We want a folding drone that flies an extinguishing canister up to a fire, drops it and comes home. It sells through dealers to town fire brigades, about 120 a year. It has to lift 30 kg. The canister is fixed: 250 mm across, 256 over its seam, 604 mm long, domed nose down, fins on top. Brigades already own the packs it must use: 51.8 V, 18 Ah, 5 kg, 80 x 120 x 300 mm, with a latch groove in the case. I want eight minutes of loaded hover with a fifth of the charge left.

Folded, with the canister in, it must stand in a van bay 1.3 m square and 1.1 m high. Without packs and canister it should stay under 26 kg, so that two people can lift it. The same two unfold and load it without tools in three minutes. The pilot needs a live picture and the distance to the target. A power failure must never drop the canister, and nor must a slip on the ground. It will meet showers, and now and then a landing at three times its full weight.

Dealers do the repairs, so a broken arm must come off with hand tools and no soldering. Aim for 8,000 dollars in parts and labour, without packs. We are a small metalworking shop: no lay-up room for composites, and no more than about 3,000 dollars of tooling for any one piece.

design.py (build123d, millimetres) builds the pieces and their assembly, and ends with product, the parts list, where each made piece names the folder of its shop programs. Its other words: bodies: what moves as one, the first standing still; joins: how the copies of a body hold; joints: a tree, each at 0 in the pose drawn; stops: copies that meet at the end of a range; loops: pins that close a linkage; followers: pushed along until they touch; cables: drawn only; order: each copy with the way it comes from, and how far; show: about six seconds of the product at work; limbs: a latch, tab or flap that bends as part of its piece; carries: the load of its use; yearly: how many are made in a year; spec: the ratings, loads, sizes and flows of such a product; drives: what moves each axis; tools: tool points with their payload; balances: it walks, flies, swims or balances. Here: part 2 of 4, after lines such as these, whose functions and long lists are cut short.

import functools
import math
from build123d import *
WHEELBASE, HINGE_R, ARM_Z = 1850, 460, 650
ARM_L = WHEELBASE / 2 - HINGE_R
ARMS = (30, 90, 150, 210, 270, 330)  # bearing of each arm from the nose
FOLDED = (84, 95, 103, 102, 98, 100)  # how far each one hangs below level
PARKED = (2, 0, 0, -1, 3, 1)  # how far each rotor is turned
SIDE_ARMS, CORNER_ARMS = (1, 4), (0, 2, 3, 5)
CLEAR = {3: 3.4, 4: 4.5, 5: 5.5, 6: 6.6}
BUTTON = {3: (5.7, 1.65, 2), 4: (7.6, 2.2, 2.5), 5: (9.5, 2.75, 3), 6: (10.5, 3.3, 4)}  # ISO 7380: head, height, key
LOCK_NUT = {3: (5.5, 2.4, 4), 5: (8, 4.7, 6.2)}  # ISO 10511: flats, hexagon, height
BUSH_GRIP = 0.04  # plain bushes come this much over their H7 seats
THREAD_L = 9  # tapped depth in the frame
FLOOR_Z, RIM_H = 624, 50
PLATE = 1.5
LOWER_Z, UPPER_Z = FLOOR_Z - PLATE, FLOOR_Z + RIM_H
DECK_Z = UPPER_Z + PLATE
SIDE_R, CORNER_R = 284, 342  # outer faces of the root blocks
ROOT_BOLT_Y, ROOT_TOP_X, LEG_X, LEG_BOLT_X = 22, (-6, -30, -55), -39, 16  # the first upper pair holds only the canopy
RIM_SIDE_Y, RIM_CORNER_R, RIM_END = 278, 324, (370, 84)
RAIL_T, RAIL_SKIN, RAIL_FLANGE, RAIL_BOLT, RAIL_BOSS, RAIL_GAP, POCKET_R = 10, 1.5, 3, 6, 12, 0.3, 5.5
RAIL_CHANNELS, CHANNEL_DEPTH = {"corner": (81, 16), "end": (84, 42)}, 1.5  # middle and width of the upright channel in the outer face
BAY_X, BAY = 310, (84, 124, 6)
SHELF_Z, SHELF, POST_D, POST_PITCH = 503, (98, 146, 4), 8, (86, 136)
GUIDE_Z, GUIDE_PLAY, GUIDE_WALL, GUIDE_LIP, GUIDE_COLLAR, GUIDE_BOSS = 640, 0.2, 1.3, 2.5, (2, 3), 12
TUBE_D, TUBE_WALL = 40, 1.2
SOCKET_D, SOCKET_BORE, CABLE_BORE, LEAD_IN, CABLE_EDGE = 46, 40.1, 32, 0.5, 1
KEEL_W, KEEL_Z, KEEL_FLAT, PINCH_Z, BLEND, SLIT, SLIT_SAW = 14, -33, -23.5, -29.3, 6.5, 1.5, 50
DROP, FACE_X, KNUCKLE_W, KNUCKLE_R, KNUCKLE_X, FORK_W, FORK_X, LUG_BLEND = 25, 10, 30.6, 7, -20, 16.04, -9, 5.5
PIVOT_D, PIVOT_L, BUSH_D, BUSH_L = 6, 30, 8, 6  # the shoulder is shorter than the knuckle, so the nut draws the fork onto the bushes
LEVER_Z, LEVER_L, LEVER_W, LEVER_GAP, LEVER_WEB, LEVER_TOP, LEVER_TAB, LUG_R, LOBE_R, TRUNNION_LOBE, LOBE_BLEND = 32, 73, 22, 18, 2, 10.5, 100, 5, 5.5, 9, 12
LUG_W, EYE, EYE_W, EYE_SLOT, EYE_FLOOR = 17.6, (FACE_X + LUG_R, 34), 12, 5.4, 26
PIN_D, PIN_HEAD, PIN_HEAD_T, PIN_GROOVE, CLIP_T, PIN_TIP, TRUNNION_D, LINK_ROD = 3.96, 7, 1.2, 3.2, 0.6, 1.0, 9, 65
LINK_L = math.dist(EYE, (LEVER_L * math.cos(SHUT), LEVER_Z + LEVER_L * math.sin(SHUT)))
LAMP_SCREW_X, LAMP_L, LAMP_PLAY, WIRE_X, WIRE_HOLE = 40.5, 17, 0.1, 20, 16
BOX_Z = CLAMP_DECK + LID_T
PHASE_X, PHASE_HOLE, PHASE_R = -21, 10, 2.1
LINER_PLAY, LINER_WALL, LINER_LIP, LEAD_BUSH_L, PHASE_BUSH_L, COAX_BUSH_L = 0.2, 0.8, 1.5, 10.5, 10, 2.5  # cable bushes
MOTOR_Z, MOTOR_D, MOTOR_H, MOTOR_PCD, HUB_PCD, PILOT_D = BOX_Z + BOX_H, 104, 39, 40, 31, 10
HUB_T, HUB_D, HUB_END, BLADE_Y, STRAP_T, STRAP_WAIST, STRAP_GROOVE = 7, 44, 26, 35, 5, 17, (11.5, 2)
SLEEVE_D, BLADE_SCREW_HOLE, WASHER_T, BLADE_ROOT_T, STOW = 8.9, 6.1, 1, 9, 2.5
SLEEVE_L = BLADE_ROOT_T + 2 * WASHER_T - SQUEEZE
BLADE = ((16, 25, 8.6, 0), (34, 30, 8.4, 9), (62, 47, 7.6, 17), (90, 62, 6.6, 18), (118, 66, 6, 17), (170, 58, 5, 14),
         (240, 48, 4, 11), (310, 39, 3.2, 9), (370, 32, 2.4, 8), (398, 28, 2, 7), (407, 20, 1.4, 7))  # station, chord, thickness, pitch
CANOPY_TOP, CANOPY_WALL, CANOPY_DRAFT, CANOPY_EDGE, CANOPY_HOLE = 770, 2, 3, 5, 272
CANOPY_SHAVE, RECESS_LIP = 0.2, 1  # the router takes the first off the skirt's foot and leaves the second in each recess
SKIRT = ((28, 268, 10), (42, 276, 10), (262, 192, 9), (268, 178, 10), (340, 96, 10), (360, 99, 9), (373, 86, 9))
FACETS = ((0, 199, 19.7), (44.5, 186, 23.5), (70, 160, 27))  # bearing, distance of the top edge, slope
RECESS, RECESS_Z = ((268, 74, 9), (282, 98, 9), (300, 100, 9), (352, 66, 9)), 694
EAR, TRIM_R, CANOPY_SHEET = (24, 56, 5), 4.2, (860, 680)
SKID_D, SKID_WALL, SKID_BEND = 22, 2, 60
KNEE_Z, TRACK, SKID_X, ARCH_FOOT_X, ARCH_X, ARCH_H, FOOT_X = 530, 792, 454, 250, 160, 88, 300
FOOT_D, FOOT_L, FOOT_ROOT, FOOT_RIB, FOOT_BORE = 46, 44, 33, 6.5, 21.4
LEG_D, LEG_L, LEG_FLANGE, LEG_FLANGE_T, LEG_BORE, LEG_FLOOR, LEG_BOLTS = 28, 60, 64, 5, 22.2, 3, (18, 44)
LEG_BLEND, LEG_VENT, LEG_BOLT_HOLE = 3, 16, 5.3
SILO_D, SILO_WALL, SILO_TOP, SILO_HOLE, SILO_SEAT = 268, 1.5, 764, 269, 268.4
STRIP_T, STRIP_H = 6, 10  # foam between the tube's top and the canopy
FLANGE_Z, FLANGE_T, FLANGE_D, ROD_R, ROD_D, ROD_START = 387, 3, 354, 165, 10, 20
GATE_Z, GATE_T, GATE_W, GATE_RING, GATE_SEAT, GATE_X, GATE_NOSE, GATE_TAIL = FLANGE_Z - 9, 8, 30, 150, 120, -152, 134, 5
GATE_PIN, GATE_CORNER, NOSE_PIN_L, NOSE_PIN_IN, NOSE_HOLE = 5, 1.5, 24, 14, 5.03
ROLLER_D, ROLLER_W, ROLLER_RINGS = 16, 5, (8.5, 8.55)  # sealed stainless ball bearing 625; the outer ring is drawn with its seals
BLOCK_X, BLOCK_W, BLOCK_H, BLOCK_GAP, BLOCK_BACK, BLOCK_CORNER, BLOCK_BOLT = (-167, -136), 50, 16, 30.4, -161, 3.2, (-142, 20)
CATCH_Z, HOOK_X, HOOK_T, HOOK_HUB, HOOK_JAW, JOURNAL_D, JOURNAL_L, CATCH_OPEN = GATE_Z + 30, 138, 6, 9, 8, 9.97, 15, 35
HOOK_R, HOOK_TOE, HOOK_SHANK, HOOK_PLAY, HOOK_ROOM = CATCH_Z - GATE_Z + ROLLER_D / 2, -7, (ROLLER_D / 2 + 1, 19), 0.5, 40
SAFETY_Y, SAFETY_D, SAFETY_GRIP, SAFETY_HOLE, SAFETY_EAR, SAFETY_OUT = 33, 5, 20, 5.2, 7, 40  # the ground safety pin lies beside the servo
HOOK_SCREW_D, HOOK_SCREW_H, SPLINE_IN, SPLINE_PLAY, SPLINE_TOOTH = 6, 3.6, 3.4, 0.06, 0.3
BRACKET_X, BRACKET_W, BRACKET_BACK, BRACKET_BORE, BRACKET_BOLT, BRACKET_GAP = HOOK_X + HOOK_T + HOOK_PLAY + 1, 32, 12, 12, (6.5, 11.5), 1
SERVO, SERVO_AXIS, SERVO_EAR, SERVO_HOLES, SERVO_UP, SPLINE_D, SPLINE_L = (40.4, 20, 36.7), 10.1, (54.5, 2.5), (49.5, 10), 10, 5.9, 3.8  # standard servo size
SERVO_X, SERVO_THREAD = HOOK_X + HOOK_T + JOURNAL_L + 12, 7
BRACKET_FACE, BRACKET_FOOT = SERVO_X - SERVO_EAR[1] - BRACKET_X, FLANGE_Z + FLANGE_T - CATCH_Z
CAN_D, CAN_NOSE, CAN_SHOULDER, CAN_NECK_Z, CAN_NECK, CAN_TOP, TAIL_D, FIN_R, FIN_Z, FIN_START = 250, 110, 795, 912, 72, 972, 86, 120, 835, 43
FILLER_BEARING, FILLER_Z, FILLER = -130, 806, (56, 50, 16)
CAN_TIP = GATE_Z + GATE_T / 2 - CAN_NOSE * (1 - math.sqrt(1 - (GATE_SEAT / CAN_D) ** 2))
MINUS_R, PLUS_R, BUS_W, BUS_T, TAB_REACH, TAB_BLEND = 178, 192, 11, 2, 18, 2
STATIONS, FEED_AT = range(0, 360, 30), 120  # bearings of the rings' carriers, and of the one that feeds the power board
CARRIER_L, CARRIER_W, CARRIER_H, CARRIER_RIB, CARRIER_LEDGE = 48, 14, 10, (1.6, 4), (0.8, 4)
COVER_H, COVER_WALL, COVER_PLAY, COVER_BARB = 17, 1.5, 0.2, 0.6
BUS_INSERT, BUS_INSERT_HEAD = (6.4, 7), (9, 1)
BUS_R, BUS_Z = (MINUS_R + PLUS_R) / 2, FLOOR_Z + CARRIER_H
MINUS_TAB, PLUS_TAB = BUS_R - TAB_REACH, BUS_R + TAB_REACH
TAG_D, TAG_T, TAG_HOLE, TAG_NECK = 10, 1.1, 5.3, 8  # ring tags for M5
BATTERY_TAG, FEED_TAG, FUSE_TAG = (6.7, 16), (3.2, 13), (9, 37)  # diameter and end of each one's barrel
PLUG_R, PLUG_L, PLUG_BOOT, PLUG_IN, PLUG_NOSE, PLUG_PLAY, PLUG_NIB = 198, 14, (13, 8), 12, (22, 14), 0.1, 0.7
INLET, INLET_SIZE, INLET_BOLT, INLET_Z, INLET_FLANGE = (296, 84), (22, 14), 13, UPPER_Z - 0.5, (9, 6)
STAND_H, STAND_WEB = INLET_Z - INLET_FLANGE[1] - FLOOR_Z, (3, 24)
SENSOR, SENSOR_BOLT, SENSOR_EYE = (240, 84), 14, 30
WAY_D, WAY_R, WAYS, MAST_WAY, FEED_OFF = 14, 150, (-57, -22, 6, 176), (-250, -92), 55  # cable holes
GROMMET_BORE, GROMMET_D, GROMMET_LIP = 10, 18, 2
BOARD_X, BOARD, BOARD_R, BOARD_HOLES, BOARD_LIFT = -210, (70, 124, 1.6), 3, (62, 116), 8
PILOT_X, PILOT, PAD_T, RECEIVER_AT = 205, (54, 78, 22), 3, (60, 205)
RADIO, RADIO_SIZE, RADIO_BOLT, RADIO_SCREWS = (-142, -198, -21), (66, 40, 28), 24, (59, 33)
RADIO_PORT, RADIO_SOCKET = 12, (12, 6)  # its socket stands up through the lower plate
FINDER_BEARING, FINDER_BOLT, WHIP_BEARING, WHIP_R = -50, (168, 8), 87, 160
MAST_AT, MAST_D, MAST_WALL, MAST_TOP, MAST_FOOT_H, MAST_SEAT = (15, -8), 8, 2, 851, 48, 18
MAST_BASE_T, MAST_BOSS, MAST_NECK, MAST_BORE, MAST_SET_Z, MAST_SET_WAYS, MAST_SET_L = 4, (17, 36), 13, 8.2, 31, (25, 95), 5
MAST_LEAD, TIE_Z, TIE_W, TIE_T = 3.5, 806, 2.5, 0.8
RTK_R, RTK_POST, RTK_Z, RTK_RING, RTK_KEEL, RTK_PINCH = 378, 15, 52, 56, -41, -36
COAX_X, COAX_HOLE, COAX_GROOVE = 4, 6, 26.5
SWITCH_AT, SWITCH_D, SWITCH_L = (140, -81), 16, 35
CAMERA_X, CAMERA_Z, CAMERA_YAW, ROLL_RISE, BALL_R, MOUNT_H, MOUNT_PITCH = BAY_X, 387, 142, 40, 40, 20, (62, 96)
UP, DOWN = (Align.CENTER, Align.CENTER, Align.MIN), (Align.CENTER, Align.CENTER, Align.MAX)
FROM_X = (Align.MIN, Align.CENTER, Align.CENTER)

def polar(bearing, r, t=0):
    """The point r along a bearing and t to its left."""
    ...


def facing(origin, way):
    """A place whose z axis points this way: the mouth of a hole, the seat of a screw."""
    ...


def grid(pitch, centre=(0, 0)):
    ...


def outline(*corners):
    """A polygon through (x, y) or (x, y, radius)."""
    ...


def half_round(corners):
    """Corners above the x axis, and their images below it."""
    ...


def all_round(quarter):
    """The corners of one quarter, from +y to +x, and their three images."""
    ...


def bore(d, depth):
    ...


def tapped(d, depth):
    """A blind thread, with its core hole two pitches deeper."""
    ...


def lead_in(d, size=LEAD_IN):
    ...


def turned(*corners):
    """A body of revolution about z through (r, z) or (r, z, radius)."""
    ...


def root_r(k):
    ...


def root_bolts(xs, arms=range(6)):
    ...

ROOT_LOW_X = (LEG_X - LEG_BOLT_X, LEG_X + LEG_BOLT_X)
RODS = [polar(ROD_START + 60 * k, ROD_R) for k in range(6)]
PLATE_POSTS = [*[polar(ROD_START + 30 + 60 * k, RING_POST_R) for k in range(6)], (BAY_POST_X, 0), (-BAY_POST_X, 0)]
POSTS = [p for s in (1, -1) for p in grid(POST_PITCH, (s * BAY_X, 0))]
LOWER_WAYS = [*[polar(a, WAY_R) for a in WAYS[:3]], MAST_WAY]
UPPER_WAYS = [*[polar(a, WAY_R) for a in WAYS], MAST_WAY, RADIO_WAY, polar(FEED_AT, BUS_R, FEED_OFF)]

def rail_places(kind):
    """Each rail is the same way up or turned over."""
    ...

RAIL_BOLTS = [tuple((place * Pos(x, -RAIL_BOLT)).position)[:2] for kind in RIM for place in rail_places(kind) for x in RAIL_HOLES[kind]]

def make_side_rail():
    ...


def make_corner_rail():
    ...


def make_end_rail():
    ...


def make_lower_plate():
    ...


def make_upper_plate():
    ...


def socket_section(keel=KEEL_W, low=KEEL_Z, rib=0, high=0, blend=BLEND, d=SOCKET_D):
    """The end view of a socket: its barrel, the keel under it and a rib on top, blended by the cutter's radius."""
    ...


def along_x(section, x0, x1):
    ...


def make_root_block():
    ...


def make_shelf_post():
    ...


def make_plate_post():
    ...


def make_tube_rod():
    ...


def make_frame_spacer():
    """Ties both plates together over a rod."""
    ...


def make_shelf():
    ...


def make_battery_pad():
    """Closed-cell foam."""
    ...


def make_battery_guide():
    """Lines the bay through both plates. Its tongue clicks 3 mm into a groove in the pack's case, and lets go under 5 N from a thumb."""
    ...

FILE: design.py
def make_blade_sleeve():
    """The screw draws the strap down on it, which sets the washers' squeeze."""
    with BuildPart() as sleeve:
        Cylinder(SLEEVE_D / 2, SLEEVE_L, align=UP)
        chamfer(sleeve.edges().filter_by(GeomType.CIRCLE), 0.3)
        Hole(BLADE_SCREW_HOLE / 2)
    return sleeve.part


def make_blade_washer():
    return turned((4.5, 0), (12, 0), (12, WASHER_T), (4.5, WASHER_T))


def blade(hand):
    """A twisted blade along x; hand 1 turns anticlockwise, seen from above."""
    sections = []
    for x, chord, thick, pitch in BLADE:
        camber = min(x / 120, 1) * 0.03 * chord
        turns = [2 * math.pi * k / 12 for k in range(12)]
        points = [(hand * chord / 2 * math.cos(t), thick / 2 * math.sin(t) * (1 + 0.4 * math.cos(t)) + camber * math.sin(t) ** 2) for t in turns]
        place = Pos(x, 0, -6 * (x / BLADE[-1][0]) ** 2) * Rot(hand * pitch, 0, 0)
        sections.append(Face(Wire(Edge.make_spline([(place * Pos(0, y, z)).position for y, z in points], periodic=True, parameters=list(range(13))))))
    with BuildPart() as wing:
        loft(sections)
        with BuildSketch():
            add(outline((-13, -13, 12.9), (20, -13, 4), (20, 13, 4), (-13, 13, 12.9)))
        extrude(amount=BLADE_ROOT_T / 2, both=True)
        Hole(4.5)
    return wing.part


def make_left_blade():
    return blade(1)


def make_right_blade():
    return blade(-1)


# ---------------------------------------------------------------- canopy


def inset(corners, by):
    """The same outline, smaller by this much all round."""
    with BuildSketch() as plan:
        add(outline(*corners))
        if by:
            offset(amount=-by)
    return plan.sketch


def recess_corners(side):
    return [(side * x, y, r) for x, y, r in half_round(RECESS)]


def creases(part):
    """The edges of the roof at which two faces meet at an angle."""
    normals = {}
    for face in part.faces():
        for edge in face.edges():
            normals.setdefault(edge, []).append(face.normal_at(edge @ 0.5))
    return [edge for edge, (a, b) in normals.items() if a.get_angle(b) > 1 and edge.center().Z > RECESS_Z + 1]


@functools.cache
def canopy_body(wall):
    """The solid under the canopy's skin (wall 0) or under its inside: a drafted skirt, a faceted roof, and a recess over each battery bay."""
    with BuildPart() as body:
        extrude(Plane.XY.offset(DECK_Z) * inset(all_round(SKIRT), wall), CANOPY_TOP - DECK_Z - wall, taper=CANOPY_DRAFT)
        for bearing, reach, slope in FACETS:
            for a in sorted({bearing % 360, (180 - bearing) % 360, (180 + bearing) % 360, -bearing % 360}):
                normal = Vector(*polar(a, math.sin(math.radians(slope))), math.cos(math.radians(slope)))
                split(bisect_by=Plane(Vector(*polar(a, reach), CANOPY_TOP) - normal * wall, z_dir=normal), keep=Keep.BOTTOM)
        for side in (1, -1):
            extrude(Plane.XY.offset(RECESS_Z - wall) * inset(recess_corners(side), -wall), CANOPY_TOP - RECESS_Z, taper=-CANOPY_DRAFT, mode=Mode.SUBTRACT)
        fillet(creases(body.part), CANOPY_EDGE - wall)
    return body.part


def canopy_trim():
    """The trim line: the foot of the skirt, and an ear on each root block."""
    with BuildSketch() as plan:
        add(inset(all_round(SKIRT), CANOPY_SHAVE))
        with Locations(*[Pos(*polar(a, root_r(k) - EAR[0] / 2)) * Rot(0, 0, a) for k, a in enumerate(ARMS)]):
            RectangleRounded(*EAR)
        offset(amount=TRIM_R)
        offset(amount=-TRIM_R)  # the router's radius in each inside corner
    return plan.sketch


def make_canopy():
    with BuildPart() as canopy:
        add(canopy_body(0))
        with Locations((0, 0, DECK_Z)):
            Box(*CANOPY_SHEET, CANOPY_WALL, align=UP)
        extrude(Plane.XY.offset(DECK_Z - 1) * canopy_trim(), CANOPY_TOP, mode=Mode.INTERSECT)
        add(canopy_body(CANOPY_WALL), mode=Mode.SUBTRACT)
        with Locations((0, 0, CANOPY_TOP)):
            bore(CANOPY_HOLE, 20)
        with Locations((*SWITCH_AT, CANOPY_TOP)):
            bore(SWITCH_D + 0.2, 2 * CANOPY_WALL)
        for side in (1, -1):
            extrude(Plane.XY.offset(RECESS_Z) * inset(recess_corners(side), RECESS_LIP), -2 * CANOPY_WALL, mode=Mode.SUBTRACT)
        with Locations(*[(x, y, DECK_Z + CANOPY_WALL) for x, y in root_bolts(ROOT_TOP_X[:1])]):
            bore(CLEAR[4], CANOPY_WALL)
    return canopy.part


# ---------------------------------------------------------------- skids

LEG = polar(ARMS[0], CORNER_R + LEG_X)
SKID_Z = FOOT_D / 2
ARCH_Y = TRACK / 2 - (TRACK / 2 - LEG[1]) * ARCH_H / (KNEE_Z - SKID_Z)  # the arch lies in the plane of the legs


def skid_corners():
    half = [(*LEG, LOWER_Z - LEG_FLOOR), (*LEG, KNEE_Z), (SKID_X, TRACK / 2, SKID_Z), (ARCH_FOOT_X, TRACK / 2, SKID_Z), (ARCH_X, ARCH_Y, SKID_Z + ARCH_H)]
    return [*half, *[(-x, y, z) for x, y, z in half[::-1]]]


def make_skid():
    with BuildPart() as skid:
        with BuildLine() as path:
            FilletPolyline(*skid_corners(), radius=SKID_BEND)
        with BuildSketch(Plane(skid_corners()[0])):
            Circle(SKID_D / 2)
            Circle(SKID_D / 2 - SKID_WALL, mode=Mode.SUBTRACT)
        sweep(path=path.line)
        with Locations(*[facing((s * LEG[0], LEG[1], LOWER_Z - z), leg_bolt_way(s)) for s in (1, -1) for z in LEG_BOLTS]):
            Cylinder(LEG_BOLT_HOLE / 2, SKID_D + 2, mode=Mode.SUBTRACT)
    return skid.part


def leg_bolt_way(side):
    return (*polar(90 + side * ARMS[0], 1), 0)


def make_leg_socket():
    with BuildPart() as socket:
        add(turned((LEG_VENT / 2, 0), (LEG_FLANGE / 2, 0), (LEG_FLANGE / 2, -LEG_FLANGE_T), (LEG_D / 2, -LEG_FLANGE_T, LEG_BLEND), (LEG_D / 2, 1 - LEG_L), (LEG_D / 2 - 1, -LEG_L),
                   (LEG_BORE / 2 + LEAD_IN, -LEG_L), (LEG_BORE / 2, LEAD_IN - LEG_L), (LEG_BORE / 2, -LEG_FLOOR), (LEG_VENT / 2, -LEG_FLOOR)))
        with Locations(*grid((2 * LEG_BOLT_X, 2 * ROOT_BOLT_Y))):
            bore(CLEAR[4], LEG_FLANGE_T)
        with Locations(*[facing((0, LEG_D / 2, -z), (0, 1, 0)) for z in LEG_BOLTS]):
            bore(LEG_BOLT_HOLE, LEG_D)
    return socket.part


def make_foot():
    """Four ribs on a sleeve that is stretched over the skid."""
    pitch, draft = (FOOT_L - FOOT_RIB) / 3, 0.6
    ribs = [c for k in range(4) for z in [-FOOT_L / 2 + k * pitch] for c in ((FOOT_ROOT / 2, z), (FOOT_D / 2, z + draft, 2), (FOOT_D / 2, z + FOOT_RIB - draft, 2), (FOOT_ROOT / 2, z + FOOT_RIB))]
    return turned((FOOT_BORE / 2, -FOOT_L / 2), *ribs, (FOOT_BORE / 2, FOOT_L / 2))


# ---------------------------------------------------------------- payload


def make_tube_strip():
    """Stands 4 mm over the tube's top, where the canopy squeezes it; rain from the canopy's edge then runs down inside the tube."""
    r = SILO_D / 2
    return turned((r, 0), (r + STRIP_T, 0), (r + STRIP_T, STRIP_H), (r, STRIP_H))


def make_payload_tube():
    return turned((SILO_D / 2 - SILO_WALL, 0), (SILO_D / 2, 0), (SILO_D / 2, SILO_TOP - FLANGE_Z), (SILO_D / 2 - SILO_WALL, SILO_TOP - FLANGE_Z))


BLOCK_BOLTS = [(BLOCK_BOLT[0], s * BLOCK_BOLT[1]) for s in (-1, 1)]
BRACKET_BOLTS = [(BRACKET_X + BRACKET_BOLT[0], s * BRACKET_BOLT[1]) for s in (-1, 1)]
FINDER_BOLTS = [polar(FINDER_BEARING, FINDER_BOLT[0], s * FINDER_BOLT[1]) for s in (-1, 1)]


def make_tube_flange():
    with BuildPart() as flange:
        with BuildSketch():
            Circle(FLANGE_D / 2)
            Circle(SILO_SEAT / 2, mode=Mode.SUBTRACT)
            add(outline((120, -HOOK_HUB), (BRACKET_X - 0.3, -HOOK_HUB, 1.5), (BRACKET_X - 0.3, HOOK_ROOM, 1.5), (120, HOOK_ROOM)), mode=Mode.SUBTRACT)  # the hook swings here
        extrude(amount=FLANGE_T)
        with Locations(*RODS, *BLOCK_BOLTS, *BRACKET_BOLTS):
            Hole(CLEAR[4] / 2)
        with Locations(*FINDER_BOLTS):
            Hole(CLEAR[3] / 2)
        with Locations(polar(WHIP_BEARING, WHIP_R)):
            Hole(CLEAR[6] / 2)
    return flange.part


def gate_outline():
    with BuildSketch() as plan:
        Circle(GATE_RING / 2)
        add(outline(*half_round([(GATE_X - GATE_TAIL, GATE_W / 2 - GATE_CORNER), (GATE_X - GATE_TAIL + GATE_CORNER, GATE_W / 2), (GATE_NOSE - 30, GATE_W / 2, 20), (GATE_NOSE, 7, 2)])))
        fillet([v for v in plan.vertices() if abs(math.hypot(v.X, v.Y) - GATE_RING / 2) < 0.001 and abs(v.Y) > 1], 25)
        Circle(GATE_SEAT / 2, mode=Mode.SUBTRACT)
    return plan.sketch


def make_gate():
    """The canister's nose rests in its ring."""
    with BuildPart() as gate:
        extrude(gate_outline(), GATE_T / 2, both=True)
        with Locations(facing((GATE_X, GATE_W / 2, 0), (0, 1, 0))):
            bore(GATE_PIN + 0.1, GATE_W)
        with Locations(facing((GATE_NOSE, 0, 0), (1, 0, 0))):
            bore(NOSE_HOLE, NOSE_PIN_IN + 2)  # the pin is bonded, so that the thin walls stay unstressed
    return gate.part


def block_outline():
    (x0, x1), out, gap = BLOCK_X, BLOCK_W / 2, BLOCK_GAP / 2
    return outline(*half_round([(x0, out, 6), (x1, out, 1.5), (x1, gap), (BLOCK_BACK, gap, BLOCK_CORNER)]))


def make_gate_block():
    """The fork in which the gate swings."""
    with BuildPart() as block:
        extrude(block_outline(), -BLOCK_H)
        with Locations(facing((GATE_X, BLOCK_W / 2, GATE_Z - FLANGE_Z), (0, 1, 0))):
            bore(GATE_PIN - 0.02, BLOCK_W)
        with Locations(*BLOCK_BOLTS):
            bore(4, BLOCK_H)
    return block.part


def hook_outline():
    """The seat is an arc about the journal, so the load can't turn the hook."""
    (inner, outer), hub, tail, ear, low = HOOK_SHANK, HOOK_HUB, SAFETY_Y + SAFETY_EAR, SAFETY_EAR, -HOOK_R - HOOK_JAW
    with BuildSketch() as plan:
        add(outline((-hub, hub, 8), (tail, ear, 6), (tail, -ear, 6), (outer, -hub, 6), (outer, low, 12), (HOOK_TOE, low, 4), (HOOK_TOE, 3 - HOOK_R), (inner, 3 - HOOK_R),
                    (inner, -15, 5.5), (-hub, -hub, 6)))
        with BuildSketch(mode=Mode.PRIVATE) as throat:
            Circle(HOOK_R)
            add(outline((-outer, -25), (inner, -25), (inner, low), (-outer, low)), mode=Mode.INTERSECT)
        add(throat.sketch, mode=Mode.SUBTRACT)
        fillet(plan.vertices().sort_by_distance((inner, -HOOK_R, 0))[0], 1.6)
    return plan.sketch


def spline(d):
    """The corners of the standard 25-tooth servo spline."""
    return [polar(90 + 360 * k / 50, d / 2 - k % 2 * SPLINE_TOOTH) for k in range(50)]


def make_catch_hook():
    with BuildPart() as hook:
        extrude(hook_outline(), HOOK_T)
        with Locations((0, 0, HOOK_T)):
            Cylinder(JOURNAL_D / 2, JOURNAL_L, align=UP)
        chamfer(hook.edges().sort_by(Axis.Z)[-1], LEAD_IN)
        with Locations((0, 0, HOOK_T + JOURNAL_L)):
            bore(CLEAR[3], HOOK_T + JOURNAL_L)
        extrude(Plane.XY.offset(HOOK_T + JOURNAL_L) * outline(*spline(SPLINE_D + SPLINE_PLAY)), -SPLINE_IN, mode=Mode.SUBTRACT)
        with Locations(facing((0, 0, 0), (0, 0, -1))):
            bore(HOOK_SCREW_D, HOOK_SCREW_H)
        with Locations((SAFETY_Y, 0)):
            Hole(SAFETY_HOLE / 2)
    return hook.part


def servo_holes():
    """Across and above the output's axis."""
    return grid(SERVO_HOLES[::-1], (0, SERVO[0] / 2 - SERVO_AXIS))


def bracket_side():
    low, high = -SERVO_AXIS - BRACKET_GAP, SERVO[0] - SERVO_AXIS + BRACKET_GAP
    return outline((0, BRACKET_FOOT), (BRACKET_FACE, BRACKET_FOOT), (BRACKET_FACE, low), (BRACKET_BACK, low, 5.5), (BRACKET_BACK, high, 5.5), (BRACKET_FACE, high),
                   (BRACKET_FACE, high + 8), (BRACKET_BACK, high + 8, 6), (0, 20, 6))


def make_catch_bracket():
    """The servo floats in it, and is screwed tight last, once its spline has found the hook's journal."""
    with BuildPart() as bracket:
        extrude(Plane.XZ * bracket_side(), BRACKET_W / 2, both=True)
        Box(BRACKET_BACK, SAFETY_Y + SAFETY_EAR, 2 * SAFETY_EAR, align=(Align.MIN, Align.MIN, Align.CENTER))
        with Locations(facing((0, 0, 0), (-1, 0, 0))):
            bore(BRACKET_BORE, BRACKET_BACK)
        with Locations(facing((0, SAFETY_Y, 0), (-1, 0, 0))):
            bore(SAFETY_HOLE, BRACKET_BACK)
        with Locations(*[facing((BRACKET_FACE, y, z), (1, 0, 0)) for y, z in servo_holes()]):
            tapped(3, SERVO_THREAD)
        with Locations(*[facing((BRACKET_BOLT[0], s * BRACKET_BOLT[1], BRACKET_FOOT), (0, 0, -1)) for s in (-1, 1)]):
            tapped(4, THREAD_L)
    return bracket.part


def make_safety_pin():
    """Locks the hook to its bracket on the ground, and is pulled by its ring before take-off. Its sprung ball and its flag aren't drawn"""
    r, tip = SAFETY_D / 2, -SAFETY_GRIP - 6
    with BuildPart() as pin:
        add(turned((0, tip), (r - 0.7, tip), (r, tip + 0.7), (r, 0), (4, 0), (4, 2), (r, 2), (r, 10, 0.8), (0, 10)))
        with Locations((0, 0, 17.5)):
            Torus(10.25, 0.75, rotation=(90, 0, 0))
    return pin.part


def roller_ring(inside, outside):
    return turned((inside / 2, 0), (outside / 2, 0), (outside / 2, ROLLER_W), (inside / 2, ROLLER_W))


def make_roller_inner_ring():
    return roller_ring(GATE_PIN, ROLLER_RINGS[0])


def make_roller_outer_ring():
    return roller_ring(ROLLER_RINGS[1], ROLLER_D)


def make_servo_case():
    length, width, height = SERVO
    with BuildPart() as case:
        with BuildSketch(Plane.XY.offset(SERVO_UP)):
            with Locations((0, length / 2 - SERVO_AXIS)):
                RectangleRounded(width, length, 1)
        extrude(amount=-height)
        with BuildSketch():
            with Locations((0, length / 2 - SERVO_AXIS)):
                RectangleRounded(width, SERVO_EAR[0], 1.6)
            with Locations(*servo_holes()):
                Circle(2.2, mode=Mode.SUBTRACT)
        extrude(amount=SERVO_EAR[1])
        with Locations((0, 0, SERVO_UP)):
            Cylinder(6.5, 1.6, align=UP)
        with Locations((0, 0, SERVO_UP + 1.6)):
            bore(SPLINE_D + 0.1, 4)
    return case.part


def make_servo_output():
    with BuildPart() as output:
        with Locations((0, 0, SERVO_UP + 1.6)):
            Cylinder(SPLINE_D / 2, 4, align=DOWN)
        extrude(Plane.XY.offset(SERVO_UP + 1.6) * outline(*spline(SPLINE_D)), SPLINE_L)
        with Locations((0, 0, SERVO_UP + 1.6 + SPLINE_L)):
            bore(3, SPLINE_L + 3)
    return output.part


def make_canister():
    """An inert dummy of the extinguishing canister, with its seam bead and filler recess."""
    r = CAN_D / 2
    with BuildPart() as can:
        with BuildSketch(Plane.XZ):
            with Locations((0, CAN_TIP + CAN_NOSE)):
                Ellipse(r, CAN_NOSE)
            split(bisect_by=Plane.YZ)
            add(outline((0, CAN_TIP + CAN_NOSE), (r, CAN_TIP + CAN_NOSE), (r, 773), (r + 3, 774, 1), (r + 3, 780, 1), (r, 781), (r, CAN_SHOULDER, 20), (CAN_NECK / 2, CAN_NECK_Z), (CAN_NECK / 2, CAN_TOP - 6, 4), (0, CAN_TOP - 6)))
        revolve(axis=Axis.Z)
        with BuildSketch(Plane.XY.offset(FILLER_Z)):
            with PolarLocations(r, 1, FILLER_BEARING):
                RectangleRounded(*FILLER)
        extrude(amount=CAN_NECK_Z - FILLER_Z, mode=Mode.SUBTRACT)
    return can.part


def make_canister_tail():
    ring = TAIL_D / 2
    fin = outline((ring - 2, CAN_TOP - 4), (FIN_R - 19, CAN_TOP - 4), (FIN_R - 15, CAN_TOP), (FIN_R, CAN_TOP, 2), (FIN_R, FIN_Z, 2), (FIN_R - 6, FIN_Z), (ring + 4, CAN_NECK_Z + 2), (ring - 2, CAN_NECK_Z + 2))
    with BuildPart() as tail:
        add(turned((CAN_NECK / 2, CAN_NECK_Z), (ring, CAN_NECK_Z), (ring, CAN_TOP, 1.5), (CAN_NECK / 2, CAN_TOP)))
        for k in range(4):
            plane = Plane.XZ.rotated((0, 0, FIN_START + 90 * k))
            extrude(plane * fin, 1.2, both=True)
            with Locations(plane):
                with Locations((ring + 5, CAN_TOP - 26)):
                    Box(14, 50, 9)
                with Locations((ring + 7, CAN_TOP - 9), (ring + 7, CAN_TOP - 44)):
                    Cylinder(2.8, 13)
    return tail.part


# ---------------------------------------------------------------- electrics


def bus_tab(r, terminal):
    """From a ring's middle to its terminal screw."""
    with BuildSketch() as plan:
        with Locations(((r + terminal) / 2, 0)):
            Rectangle(abs(terminal - r), BUS_W)
        with Locations((terminal, 0)):
            Circle(BUS_W / 2)
            Circle(CLEAR[5] / 2, mode=Mode.SUBTRACT)
    return plan.sketch


def bus_ring(r, terminal):
    """Tinned, and insulated with epoxy powder but for its tabs; the two rings' tabs point away from each other."""
    edge = r + math.copysign(BUS_W / 2, terminal - r)
    with BuildPart() as ring:
        with BuildSketch() as plan:
            Circle(r + BUS_W / 2)
            Circle(r - BUS_W / 2, mode=Mode.SUBTRACT)
            with PolarLocations(0, len(STATIONS)):
                add(bus_tab(r, terminal))
            fillet([v for v in plan.vertices() if abs(math.hypot(v.X, v.Y) - edge) < 0.001], TAB_BLEND)
        extrude(amount=BUS_T)
    return ring.part


def make_plus_ring():
    return bus_ring(PLUS_R, PLUS_TAB)


def make_minus_ring():
    return bus_ring(MINUS_R, MINUS_TAB)


def make_bus_carrier():
    """Holds both rings off the plate and apart."""
    with BuildPart() as carrier:
        Box(CARRIER_L, CARRIER_W, CARRIER_H, align=UP)
        with Locations((0, 0, CARRIER_H)):
            Box(CARRIER_RIB[0], CARRIER_W, CARRIER_RIB[1], align=UP)
        with GridLocations(CARRIER_L, 0, 2, 1):
            Box(2 * CARRIER_LEDGE[0], CARRIER_W, CARRIER_LEDGE[1], align=UP, mode=Mode.SUBTRACT)
        with Locations((-TAB_REACH, 0, CARRIER_H), (TAB_REACH, 0, CARRIER_H)):
            bore(*BUS_INSERT_HEAD)
            bore(BUS_INSERT[0], BUS_INSERT[1] + 1)
        with Locations(facing((0, 0, 0), (0, 0, -1))):
            bore(2.3, CARRIER_H - 1.5)
    return carrier.part


def make_bus_insert():
    (d, length), (head, t) = BUS_INSERT, BUS_INSERT_HEAD
    return turned((2.5, 0), (head / 2, 0), (head / 2, -t), (d / 2, -t), (d / 2, -length), (2.5, -length))


def make_bus_cover():
    """Snaps over a carrier's two terminals."""
    inner, barb, rib = CARRIER_L / 2 + COVER_PLAY, CARRIER_L / 2 - COVER_BARB, CARRIER_RIB[0] / 2
    outer, ledge, stand = inner + COVER_WALL, CARRIER_LEDGE[1] - COVER_PLAY / 2, CARRIER_H + CARRIER_RIB[1]
    half = [(rib, stand), (rib, COVER_H), (inner, COVER_H, 1), (inner, ledge), (barb, ledge), (barb, ledge - 0.5), (inner, 1), (outer, 1), (outer, COVER_H + COVER_WALL, 2.5)]
    with BuildPart() as cover:
        extrude(Plane.XZ * outline(*half, *[(-x, *rest) for x, *rest in half[::-1]]), CARRIER_W / 2, both=True)
    return cover.part


def ring_tag(d, end):
    """A palm for an M5 screw, and a barrel that lies along x."""
    with BuildPart() as tag:
        with BuildSketch():
            Circle(TAG_D / 2)
            Rectangle(TAG_NECK + 2, 0.6 * d, align=(Align.MIN, Align.CENTER))
            Circle(TAG_HOLE / 2, mode=Mode.SUBTRACT)
        extrude(amount=TAG_T)
        with Locations(facing((end, 0, d / 2 + 0.2), (1, 0, 0))):
            Cylinder(d / 2, end - TAG_NECK, align=DOWN)
    return tag.part


def make_battery_lug():
    return ring_tag(*BATTERY_TAG)


def make_feed_lug():
    return ring_tag(*FEED_TAG)


def make_feed_fuse():
    return ring_tag(*FUSE_TAG)


def make_arm_socket():
    """Keyed socket with four signal pins and two power poles, whose feet are bolted on the rings' tabs."""
    top = ARM_Z + 10
    with BuildPart() as socket:
        for r, terminal in ((MINUS_R, MINUS_TAB), (PLUS_R, PLUS_TAB)):
            extrude(Plane.XY.offset(BUS_Z + BUS_T) * bus_tab(r, terminal), BUS_T)
            with Locations((r + math.copysign(2, terminal - r), 0, BUS_Z + BUS_T)):
                Box(4, BUS_W, 5, align=UP)
        along_x(Pos(0, ARM_Z) * outline((-14, -10), (14, -10), (14, 10, 4), (-14, 10, 4)), MINUS_R - 5, PLUG_R)
        extrude(Plane.XZ * outline((PLUG_R - 6, top), (PLUG_R - 2, top), (PLUG_R - 5, top + PLUG_NIB), (PLUG_R - 6, top + PLUG_NIB)), 4, both=True)
        extrude(Plane.YZ.offset(PLUG_R) * Pos(0, ARM_Z) * plug_nose(), -PLUG_IN, mode=Mode.SUBTRACT)
    return socket.part


def plug_nose(play=0):
    y, z = PLUG_NOSE[0] / 2 - play, PLUG_NOSE[1] / 2 - play
    return outline((-y, -z), (y, -z), (y, z, 4 - play), (-y, z, 4 - play))


def make_arm_plug():
    """It has a latch on top and a boot that grips the loom's sleeve, and passes the 32 mm bores of hinge and root block."""
    with BuildPart() as plug:
        along_x(plug_nose(PLUG_PLAY), -PLUG_IN, 0)
        along_x(outline((-12, -8, 2), (12, -8, 2), (12, 8, 4), (-12, 8, 4)), 0, PLUG_L)
        with Locations(facing((PLUG_L, 0, 0), (1, 0, 0))):
            Cylinder(PLUG_BOOT[0] / 2, PLUG_BOOT[1], align=UP)
        extrude(Plane.XZ * outline((12, 8), (12, 12.4, 1), (-11, 12.4), (-11, 11.4), (-7, 10.1), (-6.1, 10.1), (-6.1, 10.9), (9, 10.9), (9, 8)), 4, both=True)
    return plug.part


def make_battery_socket():
    """Anti-spark socket; it stands up through the upper plate, which lifts off it."""
    with BuildPart() as socket:
        with BuildSketch(Plane.XY.offset(-24)):
            RectangleRounded(*INLET_SIZE, 1)
        extrude(amount=38)
        with BuildSketch():
            SlotCenterToCenter(2 * INLET_BOLT, INLET_FLANGE[0], rotation=90)
        extrude(amount=-INLET_FLANGE[1])
        with Locations(*[(0, s * INLET_BOLT, 0) for s in (-1, 1)]):
            bore(3, INLET_FLANGE[1])
        with Locations((-5.5, 0, 14), (5.5, 0, 14)):
            bore(7, 11)
    return socket.part


def make_socket_stand():
    """Carries a battery socket on the lower plate, so that its leads are bolted on while the frame is open."""
    with BuildPart() as stand:
        Box(STAND_WEB[0], 2 * INLET_BOLT, STAND_WEB[1], align=UP)
        with GridLocations(0, 2 * INLET_BOLT, 1, 2):
            Cylinder(INLET_FLANGE[0] / 2, STAND_H, align=UP)
            Hole(CLEAR[3] / 2)
    return stand.part


def make_current_sensor():
    """Hall sensor round a battery's plus lead."""
    with BuildPart() as sensor:
        along_x(outline((-18, 0), (18, 0), (18, 7), (13, 7), (13, 41, 8), (-13, 41, 8), (-13, 7), (-18, 7)), -7, 7)
        with Locations(facing((7, 0, SENSOR_EYE), (1, 0, 0))):
            bore(15, 14)
        with Locations(*[facing((0, s * SENSOR_BOLT, 0), (0, 0, -1)) for s in (-1, 1)]):
            bore(3, 6)
    return sensor.part


def make_power_board():
    """Coated against damp, but for the contacts of its connectors."""
    with BuildPart() as board:
        with BuildSketch():
            RectangleRounded(*BOARD[:2], BOARD_R)
        extrude(amount=BOARD[2])
        with Locations(*grid(BOARD_HOLES)):
            Hole(1.6)
    return board.part


def make_standoff():
    with BuildPart() as standoff:
        with BuildSketch():
            RegularPolygon(2.75, 6, major_radius=False)
            Circle(1.5, mode=Mode.SUBTRACT)
        extrude(amount=BOARD_LIFT)
    return standoff.part


def case(length, width, height, sockets):
    """The case of an electronic unit, with a row of sockets in each end."""
    with BuildPart() as box:
        with BuildSketch():
            RectangleRounded(length, width, 5)
        extrude(amount=height)
        chamfer(box.edges().group_by(Axis.Z)[-1], 2)
        with Locations((0, 0, height / 2)), GridLocations(11, width, sockets, 2):
            Box(8, 4, 5, mode=Mode.SUBTRACT)
    return box.part


def make_flight_controller():
    return case(*PILOT, 4)


def make_damping_pad():
    with BuildPart() as pad:
        with BuildSketch():
            RectangleRounded(PILOT[0] - 4, PILOT[1] - 4, 4)
        extrude(amount=PAD_T)
    return pad.part


def make_rtk_receiver():
    return case(48, 40, 14, 3)


def make_arming_switch():
    """Key switch in the canopy's roof; its key isn't drawn."""
    r = SWITCH_D / 2
    with BuildPart() as switch:
        add(turned((0, -SWITCH_L), (r - 1, -SWITCH_L), (r - 1, -20), (r, -20), (r, 0), (r + 1.5, 0), (r + 1.5, 2), (0, 2)))
        with Locations((0, 0, 2)):
            Box(2, 8, 5, align=DOWN, mode=Mode.SUBTRACT)
    return switch.part


def make_radio():
    length, width, height = RADIO_SIZE
    with BuildPart() as radio:
        with BuildSketch():
            RectangleRounded(length, width, 3)
        extrude(amount=-height)
        with Locations((0, 0, -height)), GridLocations(6, 0, 9, 1):
            Box(3, width, 4, mode=Mode.SUBTRACT)
        with Locations(*[facing((length / 2, y, -14), (1, 0, 0)) for y in (-12, 12)]):
            Cylinder(4, 20, align=UP)
        with Locations(*[facing((x, y, -height), (0, 0, -1)) for x, y in grid(RADIO_SCREWS)]):  # the screws of its case
            Cylinder(2.2, 1.8, align=UP)
        with Locations((0, RADIO_PORT)):
            Cylinder(RADIO_SOCKET[0] / 2, RADIO_SOCKET[1], align=UP)
        with Locations((RADIO_BOLT, 0), (-RADIO_BOLT, 0)):
            bore(3, 6)
    return radio.part


def make_link_antenna():
    return turned((0, 0), (11, 0), (11, 3, 1.5), (5, 4), (4, 8), (0, 8))


def make_whip_antenna():
    return turned((0, 26), (3, 26), (3, 0), (5, 0), (5, -20), (4, -24), (3.5, -92, 2.5), (0, -92))

def make_rangefinder():
    """Laser rangefinder, looking down; its ear lies on the flange."""
    edge = FLANGE_D / 2 + 1
    with BuildPart() as finder:
        with BuildSketch(Plane.XY.offset(-17)):
            with Locations((edge + 20, 4)):
                RectangleRounded(40, 40, 2)
        extrude(amount=50)
        with Locations((edge - 7, 0)):
            Box(18, 24, 6, align=UP)
        with Locations(*[facing((FINDER_BOLT[0], s * FINDER_BOLT[1], 0), (0, 0, -1)) for s in (-1, 1)]):
            bore(3, 6)
        with Locations(*[facing((edge + 20, y, -17), (0, 0, -1)) for y in (-5.5, 13.5)]):
            bore(16, 3)
    return finder.part


MAST_BOLTS = [(ROOT_TOP_X[0], s * ROOT_BOLT_Y) for s in (-1, 1)]


def mast_base():
    return outline((-10.5, -27, 3), (-1, -27, 3), (MAST_AT[0] + 10, -18, 6), (MAST_AT[0] + 10, 4, 6), (-1, 27, 3), (-10.5, 27, 3))


def mast_screws(r):
    """The places of the two screws whose tips bear on the mast."""
    return [Pos(*MAST_AT) * facing((*polar(a, r), MAST_SET_Z), (*polar(a, 1), 0)) for a in MAST_SET_WAYS]


def make_mast_foot():
    """Stands on the canopy's ear, under two of its screws."""
    with BuildPart() as foot:
        extrude(mast_base(), MAST_BASE_T)
        with Locations(MAST_AT):
            Cylinder(MAST_BOSS[0] / 2, MAST_BOSS[1], align=UP)
            Cylinder(MAST_NECK / 2, MAST_FOOT_H, align=UP)
        with Locations((*MAST_AT, MAST_FOOT_H)):
            bore(MAST_BORE, MAST_FOOT_H - MAST_SEAT)
            lead_in(MAST_BORE)
        with Locations(*mast_screws(MAST_BOSS[0] / 2)):
            bore(3, MAST_BOSS[0] / 2)
        with Locations(*MAST_BOLTS):
            Hole(CLEAR[4] / 2)
    return foot.part


MAST_Z = DECK_Z + CANOPY_WALL + MAST_SEAT
MAST_L = MAST_TOP - 4 - MAST_Z


def make_mast():
    return turned((MAST_D / 2 - MAST_WALL, 0), (MAST_D / 2, 0), (MAST_D / 2, MAST_L), (MAST_D / 2 - MAST_WALL, MAST_L))


def make_cable_tie():
    """Round the mast and the antenna's lead."""
    with BuildPart() as tie:
        with BuildSketch(mode=Mode.PRIVATE) as bundle:
            Circle(MAST_D / 2)
            with Locations((-(MAST_D + MAST_LEAD) / 2, 0)):
                Circle(MAST_LEAD / 2 + 0.2)
            make_hull()
        with BuildSketch():
            add(bundle.sketch)
            offset(amount=TIE_T)
            add(bundle.sketch, mode=Mode.SUBTRACT)
        extrude(amount=TIE_W / 2, both=True)
        with Locations(((MAST_D + TIE_T) / 2, 0, 0)):
            Box(4, 4, 4, align=FROM_X)
    return tie.part


def make_satellite_antenna():
    """Receiver and compass in one puck, with the socket for its mast."""
    with BuildPart() as puck:
        add(turned((0, -4), (MAST_D / 2 + 0.05, -4), (MAST_D / 2 + 0.05, -16), (6, -16), (6.5, -2), (14, 0), (31, 1), (38, 6, 4), (38, 12, 4), (27, 16, 20), (0, 16)))
        with Locations(facing((36, 0, 8), (1, 0, 0))):
            Cylinder(3.5, 13, align=UP)
    return puck.part


def make_rtk_mount():
    """A slit ring on the side stub, with a post for the antenna; a groove inside the ring takes the lead round to the stub's side."""
    with BuildPart() as mount:
        along_x(socket_section(12, RTK_KEEL, 22, RTK_RING / 2 + 6, 3, RTK_RING), -9, 9)
        with Locations((RTK_POST, 0, 25)):
            Cylinder(15, RTK_Z - 25, align=UP)
        with Locations(facing((9, 0, 0), (1, 0, 0))):
            bore(TUBE_D + 0.2, 18)
        Box(18, 2, -RTK_KEEL, align=DOWN, mode=Mode.SUBTRACT)
        with Locations(facing((0, 6, RTK_PINCH), (0, 1, 0))):
            bore(CLEAR[3], 12)
        with Locations((RTK_POST, 0, RTK_Z)):
            bore(6.2, 4)
            with Locations((0, 0, -4)):
                bore(24, RTK_Z - 26)
        with BuildSketch(Plane.YZ.offset(COAX_X)):
            Circle(COAX_GROOVE)
            add(outline((0, -COAX_HOLE), (0, RTK_RING), (-RTK_RING, RTK_RING), (-RTK_RING, -COAX_HOLE)), mode=Mode.INTERSECT)
        extrude(amount=COAX_HOLE / 2 + 0.2, both=True, mode=Mode.SUBTRACT)
    return mount.part


def make_rtk_antenna():
    return turned((0, -10), (3, -10), (3, 0), (13.5, 0), (13.5, 5), (12.5, 6), (12, 42, 3), (0, 42))


# The gimbal camera's links, about the ball's centre; the lens looks along x.
PLATE_Z = SHELF_Z - MOUNT_H - CAMERA_Z
ROLL_AXIS = (-math.cos(math.radians(ROLL_RISE)), 0, math.sin(math.radians(ROLL_RISE)))


def make_gimbal_base():
    with BuildPart() as base:
        with BuildSketch(Plane.XY.offset(PLATE_Z)):
            for x, y in grid(MOUNT_PITCH)[:2]:
                SlotCenterPoint((0, 0), (x, y), 18)
            RectangleRounded(50, 54, 6)
        extrude(amount=-2)
        with Locations(*[(x, y, PLATE_Z) for x, y in grid(MOUNT_PITCH)]):
            bore(CLEAR[4], 2)
        with BuildSketch(Plane.XY.offset(PLATE_Z - 2)):
            RectangleRounded(44, 44, 8)
        extrude(amount=-17)
        add(turned((0, PLATE_Z - 19), (17, PLATE_Z - 19), (17, 62), (4, 62), (4, 52), (0, 52)))  # yaw motor and its shaft
    return base.part


def make_gimbal_yaw_arm():
    with BuildPart() as arm:
        add(turned((0, 48), (17, 48, 2), (17, 61.8), (0, 61.8)))
        extrude(Plane.XZ * outline((-10, 61.8), (-10, 51), (-38, 51), (-42, 55), (-54, 50), (-50, 61.8, 3)), 10, both=True)
        with Locations(facing((0, 0, 0), ROLL_AXIS)):
            add(turned((0, 0), (16.5, 0), (16.5, 62), (0, 62)), mode=Mode.SUBTRACT)
            add(turned((0, 52), (4, 52), (4, 62), (16, 62), (16, 80, 4), (0, 80)))  # roll motor and its shaft
        with Locations((0, 0, 62)):
            bore(8.04, 10)
    return arm.part


def make_gimbal_yoke():
    with BuildPart() as yoke:
        with BuildSketch(Plane((0, 0, 0), x_dir=ROLL_AXIS, z_dir=Vector(ROLL_AXIS).cross(Vector(0, 1, 0)))):
            Circle(BALL_R + 5)
            Circle(BALL_R + 0.6, mode=Mode.SUBTRACT)
            Rectangle(60, 100, align=(Align.MIN, Align.CENTER), mode=Mode.INTERSECT)
        extrude(amount=11, both=True)
        with Locations(facing((0, 0, 0), ROLL_AXIS)):
            add(turned((0, 41), (14, 41), (16, 46), (16, 61.8), (4.02, 61.8), (4.02, 52), (0, 52)))
        with Locations(facing((0, 0, 0), (0, 1, 0)), facing((0, 0, 0), (0, -1, 0))):
            add(turned((0, 24), (4, 24), (4, 30.2), (25, 30.2), (21, 40, 3), (0, 42)))  # pitch motor, and the bearing opposite
    return yoke.part


def make_gimbal_ball():
    with BuildPart() as ball:
        Sphere(BALL_R, rotation=(90, 0, 0))
        with Locations((-5, 0, 0)):
            Box(2 * BALL_R, 60, 2 * BALL_R + 2, mode=Mode.INTERSECT)
        with Locations(*[facing((0, s * 30, 0), (0, s, 0)) for s in (-1, 1)]):
            bore(8.04, 6)
        with Locations(facing((BALL_R - 5, 0, 0), (1, 0, 0))):
            bore(30, 3)
    return ball.part


def make_gimbal_lens():
    return turned((0, 0), (15, 0), (15, 1.5), (9, 1.5), (5, 2.5), (0, 2.5))


def make_isolator():
    with BuildPart() as mount:
        add(turned((0, 0), (7.5, 0), (7.5, 1.5), (6.5, MOUNT_H / 2, 12), (7.5, MOUNT_H - 1.5), (7.5, MOUNT_H), (0, MOUNT_H)))
        with Locations(Pos(0, 0, MOUNT_H), facing((0, 0, 0), (0, 0, -1))):
            bore(4, 5)
    return mount.part


# ---------------------------------------------------------------- standard parts


def key_socket(top, key, depth):
    with BuildSketch(Plane.XY.offset(top)) as hexagon:
        RegularPolygon(key / 2, 6, major_radius=False)
    extrude(hexagon.sketch, -depth, mode=Mode.SUBTRACT)


@functools.cache
def make_button_screw(d, length):
    head, height, key = BUTTON[d]
    with BuildPart() as screw:
        add(turned((0, -length), (d / 2, -length), (d / 2, 0), (head / 2, 0), (head / 2, 0.15 * height), (0.38 * head, 0.65 * height), (0.65 * key, height), (0, height)))
        key_socket(height, key, 0.6 * height)
    return screw.part


@functools.cache
def make_cap_screw(length):
    with BuildPart() as screw:
        add(turned((0, -length), (1.5, -length), (1.5, 0), (2.75, 0), (2.75, 3), (0, 3)))
        key_socket(3, 2.5, 1.6)
    return screw.part


def make_tapping_screw():
    d, length = 2.9, 9.5
    return turned((0, -length), (0.1 * d, -length), (d / 2, 0.8 * d - length), (d / 2, 0), (0.95 * d, 0), (0.95 * d, 0.48 * d), (0.62 * d, 0.83 * d), (0, 0.83 * d))


def nut(d, flats, height):
    with BuildPart() as hexagon:
        with BuildSketch():
            RegularPolygon(flats / 2, 6, major_radius=False)
            Circle(d / 2, mode=Mode.SUBTRACT)
        extrude(amount=height)
    return hexagon.part


def make_lock_nut(d):
    flats, hexagon, height = LOCK_NUT[d]
    with BuildPart() as locking:
        add(nut(d, flats, hexagon))
        add(turned((d / 2, hexagon), (0.47 * flats, hexagon), (0.4 * flats, height), (d / 2, height)))
    return locking.part


def make_thin_nut():
    return nut(6, 10, 3.2)


def make_switch_nut():
    return nut(SWITCH_D, 19, 3)


def make_link_nut():
    return nut(4, 7, 3.2)


def make_jam_nut():
    return nut(4, 7, 2)


def make_pivot_screw():
    with BuildPart() as screw:
        add(turned((0, -9.5), (2.5, -9.5), (2.5, -2.4), (1.93, -2.4), (1.93, 0), (3, 0), (3, PIVOT_L), (5, PIVOT_L), (5, PIVOT_L + 4.1), (4.6, PIVOT_L + 4.5), (0, PIVOT_L + 4.5)))
        key_socket(PIVOT_L + 4.5, 3, 2.4)
    return screw.part


def make_pivot_washer():
    return turned((2.65, 0), (5, 0), (5, 1), (2.65, 1))


def make_flanged_bush(d, outside, length, flange):
    r = (outside + BUSH_GRIP) / 2
    return turned((d / 2 + 0.02, 1 - length), (r - 0.3, 1 - length), (r, 1.5 - length), (r, 0), (flange / 2, 0), (flange / 2, 1), (d / 2 + 0.02, 1))


def make_rivet():
    back = -(SOCKET_D - TUBE_D) / 2 - TUBE_WALL
    return turned((1.2, 1.7), (2.7, 1.4), (4.2, 0.6), (4.2, 0), (2, 0), (2, back - 0.2), (2.9, back - 1.6), (2.1, back - 4), (0, back - 4), (0, 0.5), (1.2, 0.5))


def make_clip():
    with BuildPart() as clip:
        with BuildSketch():
            Circle(3.5)
            Circle(PIN_GROOVE / 2, mode=Mode.SUBTRACT)
            Polygon((0, -1.35), (1.4, -1.35), (4, -2.2), (4, 2.2), (1.4, 1.35), (0, 1.35), align=None, mode=Mode.SUBTRACT)
        extrude(amount=CLIP_T)
    return clip.part


def make_grommet():
    bore_r, lip_r, lip = GROMMET_BORE / 2, GROMMET_D / 2, GROMMET_LIP
    return turned((bore_r, lip, 0.4), (lip_r, lip, 0.8), (lip_r, 0, 0.8), (WAY_D / 2, 0), (WAY_D / 2, -PLATE), (lip_r, -PLATE, 0.8), (lip_r, -PLATE - lip, 0.8), (bore_r, -PLATE - lip, 0.4))


def cable_bush(hole, length):
    """Lines a hole through all its walls."""
    r = (hole - LINER_PLAY) / 2
    return turned((r - LINER_WALL, 1), (r + LINER_LIP, 1), (r + LINER_LIP, 0), (r, 0), (r, -length), (r - LINER_WALL, -length))


def make_lead_bush():
    return cable_bush(WIRE_HOLE, LEAD_BUSH_L)


def make_phase_bush():
    return cable_bush(PHASE_HOLE, PHASE_BUSH_L)


def make_coax_bush():
    return cable_bush(COAX_HOLE, COAX_BUSH_L)


def make_insert():
    return turned((2, 0), (2.5, 0), (2.5, -6), (2, -6))


def make_dowel(length, play=0):
    r = (GATE_PIN - play) / 2
    return turned((0, 0), (r - 0.5, 0), (r, 0.5), (r, length - 0.5), (r - 0.5, length), (0, length))


# ---------------------------------------------------------------- places

SIX, BOTH = range(6), (1, -1)
ON_Y, OFF_Y, UNDER = Rot(-90, 0, 0), Rot(90, 0, 0), Rot(180, 0, 0)  # z turned to +y, -y and down
SPOKE = [Rot(0, 0, a) * Pos(0, 0, ARM_Z) for a in ARMS]
ROOT = [SPOKE[k] * Pos(root_r(k), 0, 0) for k in SIX]
HINGE = [SPOKE[k] * Pos(HINGE_R, 0, 0) for k in SIX]
PIVOT = [h * Pos(0, 0, -DROP) for h in HINGE]
ARM = [PIVOT[k] * Rot(0, FOLDED[k], 0) * Pos(0, 0, DROP) for k in SIX]
DRIVE = [a * Pos(ARM_L, 0, 0) for a in ARM]
HOUSING = [d * Pos(0, 0, BOX_Z) for d in DRIVE]
MOTOR = [d * Pos(0, 0, MOTOR_Z) for d in DRIVE]
ROTOR = [m * Rot(0, 0, a) for m, a in zip(MOTOR, PARKED)]
HUB = [r * Pos(0, 0, MOTOR_H) for r in ROTOR]
BLADE_PIN = [[h * Pos(0, s * BLADE_Y, HUB_T) * Rot(0, 0, 180 + s * STOW) for s in BOTH] for h in HUB]


def latch_angles(fold):
    """How far the lever and its link point above level, with the arm folded this far."""
    x, z = polar(-fold, EYE[0], EYE[1] + DROP)
    z -= DROP + LEVER_Z
    reach = math.hypot(x, z)
    lever = math.atan2(z, x) + math.acos((LEVER_L ** 2 + reach ** 2 - LINK_L ** 2) / (2 * LEVER_L * reach))
    return math.degrees(lever), math.degrees(math.atan2(LEVER_L * math.sin(lever) - z, LEVER_L * math.cos(lever) - x))


LEVER = [HINGE[k] * Pos(0, 0, LEVER_Z) * Rot(0, -latch_angles(FOLDED[k])[0], 0) for k in SIX]
EYES = [a * Pos(EYE[0], 0, EYE[1]) for a in ARM]
LINK = [EYES[k] * Rot(0, -FOLDED[k] - latch_angles(FOLDED[k])[1], 0) for k in SIX]
LEG_SOCKET = [ROOT[k] * Pos(LEG_X, 0, LOWER_Z - ARM_Z) for k in CORNER_ARMS]
SKIDS = (Rot(0, 0, 0), Rot(0, 0, 180))
FEET = [s * facing(p, (1, 0, 0)) for s in SKIDS for p in ((0, ARCH_Y, SKID_Z + ARCH_H), (FOOT_X, TRACK / 2, SKID_Z), (-FOOT_X, TRACK / 2, SKID_Z))]
HOOK = Plane((HOOK_X, 0, CATCH_Z), x_dir=(0, 1, 0), z_dir=(1, 0, 0)).location
SERVO_AT = Plane((SERVO_X, 0, CATCH_Z), x_dir=(0, -1, 0), z_dir=(-1, 0, 0)).location
CAMERA = Pos(CAMERA_X, 0, CAMERA_Z)
LOOK = CAMERA * Rot(0, 0, CAMERA_YAW)
MOUNTS = grid(MOUNT_PITCH, (CAMERA_X, 0))
MAST_ARM = 3
MAST_FOOT = ROOT[MAST_ARM] * Pos(0, 0, DECK_Z + CANOPY_WALL - ARM_Z)
MAST = tuple((MAST_FOOT * Pos(*MAST_AT)).position)[:2]
RTK = [SPOKE[k] * Pos(RTK_R, 0, 0) for k in SIDE_ARMS]
COAX_Y = -math.sqrt((TUBE_D / 2 - TUBE_WALL) ** 2 - ((COAX_HOLE - LINER_PLAY) / 2 + LINER_LIP) ** 2)  # the bush's lip lies inside the stub
RADIO_AT = Pos(*RADIO[:2], LOWER_Z) * Rot(0, 0, RADIO[2])
RECEIVER = Rot(0, 0, RECEIVER_AT[0]) * Pos(RECEIVER_AT[1], 0, DECK_Z)
WHIP = polar(WHIP_BEARING, WHIP_R)
BAYS = [s * Pos(BAY_X, 0, FLOOR_Z) for s in SKIDS]
ROLLER = facing((HOOK_X + (HOOK_T - ROLLER_W) / 2, 0, GATE_Z), (1, 0, 0))
SAFETY = facing((BRACKET_X + BRACKET_BACK, SAFETY_Y, CATCH_Z), (1, 0, 0))
COVERED = [a for a in STATIONS if a not in ARMS]
BATTERY_AT, TAB_Z = (0, 180), BUS_Z + BUS_T
SPARE = [a for a in COVERED if a not in (*BATTERY_AT, FEED_AT)]


def terminals(bearings):
    """The minus and the plus terminal of these carriers."""
    return [polar(a, r) for a in bearings for r in (MINUS_TAB, PLUS_TAB)]


def feed_tag(r):
    return Rot(0, 0, FEED_AT) * Pos(r, 0, TAB_Z) * Rot(0, 0, 90)


def above(points, z):
    return [Pos(x, y, z) for x, y in points]


def below(points, z):
    return [Pos(x, y, z) * UNDER for x, y in points]


def pinch_screws(places, xs):
    return [p * Pos(x, KEEL_W / 2, PINCH_Z) * ON_Y for p in places for x in xs]


def rivets(places, x):
    return [p * Pos(x, s * SOCKET_D / 2, 0) * Rot(-90 * s, 0, 0) for p in places for s in BOTH]


def copies(piece, places):
    return [place * piece for place in places]


if __name__ == "__main__":
    screw, cap, rivet, clip, tapping = make_button_screw, make_cap_screw, make_rivet(), make_clip(), make_tapping_screw()
    assembly = Compound(children=[
        Pos(0, 0, LOWER_Z) * make_lower_plate(),  # Lower plate-1
        Pos(0, 0, UPPER_Z) * make_upper_plate(),  # Upper plate-1
        *copies(make_side_rail(), rail_places("side")),  # Side rail
        *copies(make_corner_rail(), rail_places("corner")),  # Corner rail
        *copies(make_end_rail(), rail_places("end")),  # End rail
        *copies(make_root_block(), ROOT),  # Root block
        *copies(make_frame_spacer(), above(RODS, FLOOR_Z)),  # Frame spacer
        *copies(make_plate_post(), above(PLATE_POSTS, FLOOR_Z)),  # Plate post
        *copies(screw(4, 8), below(RAIL_BOLTS + root_bolts(ROOT_LOW_X, SIDE_ARMS) + PLATE_POSTS, LOWER_Z)),  # Lower screw
        *copies(screw(4, 8), above(RAIL_BOLTS + root_bolts(ROOT_TOP_X[1:]) + RODS + PLATE_POSTS, DECK_Z)),  # Upper screw
        *copies(make_battery_guide(), BAYS),  # Battery guide
        *copies(make_insert(), [s * facing((RIM_END[0] - RAIL_T, 0, GUIDE_Z), (1, 0, 0)) for s in SKIDS]),  # Guide insert
        *copies(screw(4, 14), [s * facing((RIM_END[0] - CHANNEL_DEPTH, 0, GUIDE_Z), (1, 0, 0)) for s in SKIDS]),  # Guide screw
        *copies(make_grommet(), above(LOWER_WAYS, FLOOR_Z) + above(UPPER_WAYS, DECK_Z)),  # Grommet
        Pos() * make_canopy(),  # Canopy-1
        Pos(*SWITCH_AT, CANOPY_TOP) * make_arming_switch(),  # Arming switch-1
        Pos(*SWITCH_AT, CANOPY_TOP - CANOPY_WALL) * UNDER * make_switch_nut(),  # Switch nut-1
        *copies(screw(4, 10), above(root_bolts(ROOT_TOP_X[:1], [k for k in SIX if k != MAST_ARM]), DECK_Z + CANOPY_WALL)),  # Canopy screw
        *copies(make_leg_socket(), LEG_SOCKET),  # Leg socket
        *copies(screw(4, 14), below(root_bolts(ROOT_LOW_X, CORNER_ARMS), LOWER_Z - LEG_FLANGE_T)),  # Leg screw
        *copies(make_skid(), SKIDS),  # Skid
        *copies(make_foot(), FEET),  # Foot
        *copies(screw(5, 35), [p * Pos(0, LEG_D / 2, -z) * ON_Y for p in LEG_SOCKET for z in LEG_BOLTS]),  # Skid bolt
        *copies(make_lock_nut(5), [p * Pos(0, -LEG_D / 2, -z) * OFF_Y for p in LEG_SOCKET for z in LEG_BOLTS]),  # Skid nut
        *copies(make_shelf_post(), above(POSTS, SHELF_Z + PLATE)),  # Shelf post
        *copies(make_shelf(), [Pos(s * BAY_X, 0, SHELF_Z) for s in BOTH]),  # Shelf
        *copies(make_battery_pad(), [Pos(s * BAY_X, 0, SHELF_Z + PLATE) for s in BOTH]),  # Battery pad
        *copies(screw(4, 10), above(POSTS, FLOOR_Z) + below(POSTS, SHELF_Z)),  # Post screw
        Pos(0, 0, FLANGE_Z) * make_payload_tube(),  # Payload tube-1
        Pos(0, 0, CANOPY_TOP - CANOPY_WALL - STRIP_H) * make_tube_strip(),  # Tube strip-1
        Pos(0, 0, FLANGE_Z) * make_tube_flange(),  # Tube flange-1
        *copies(make_tube_rod(), above(RODS, FLANGE_Z + FLANGE_T)),  # Tube rod
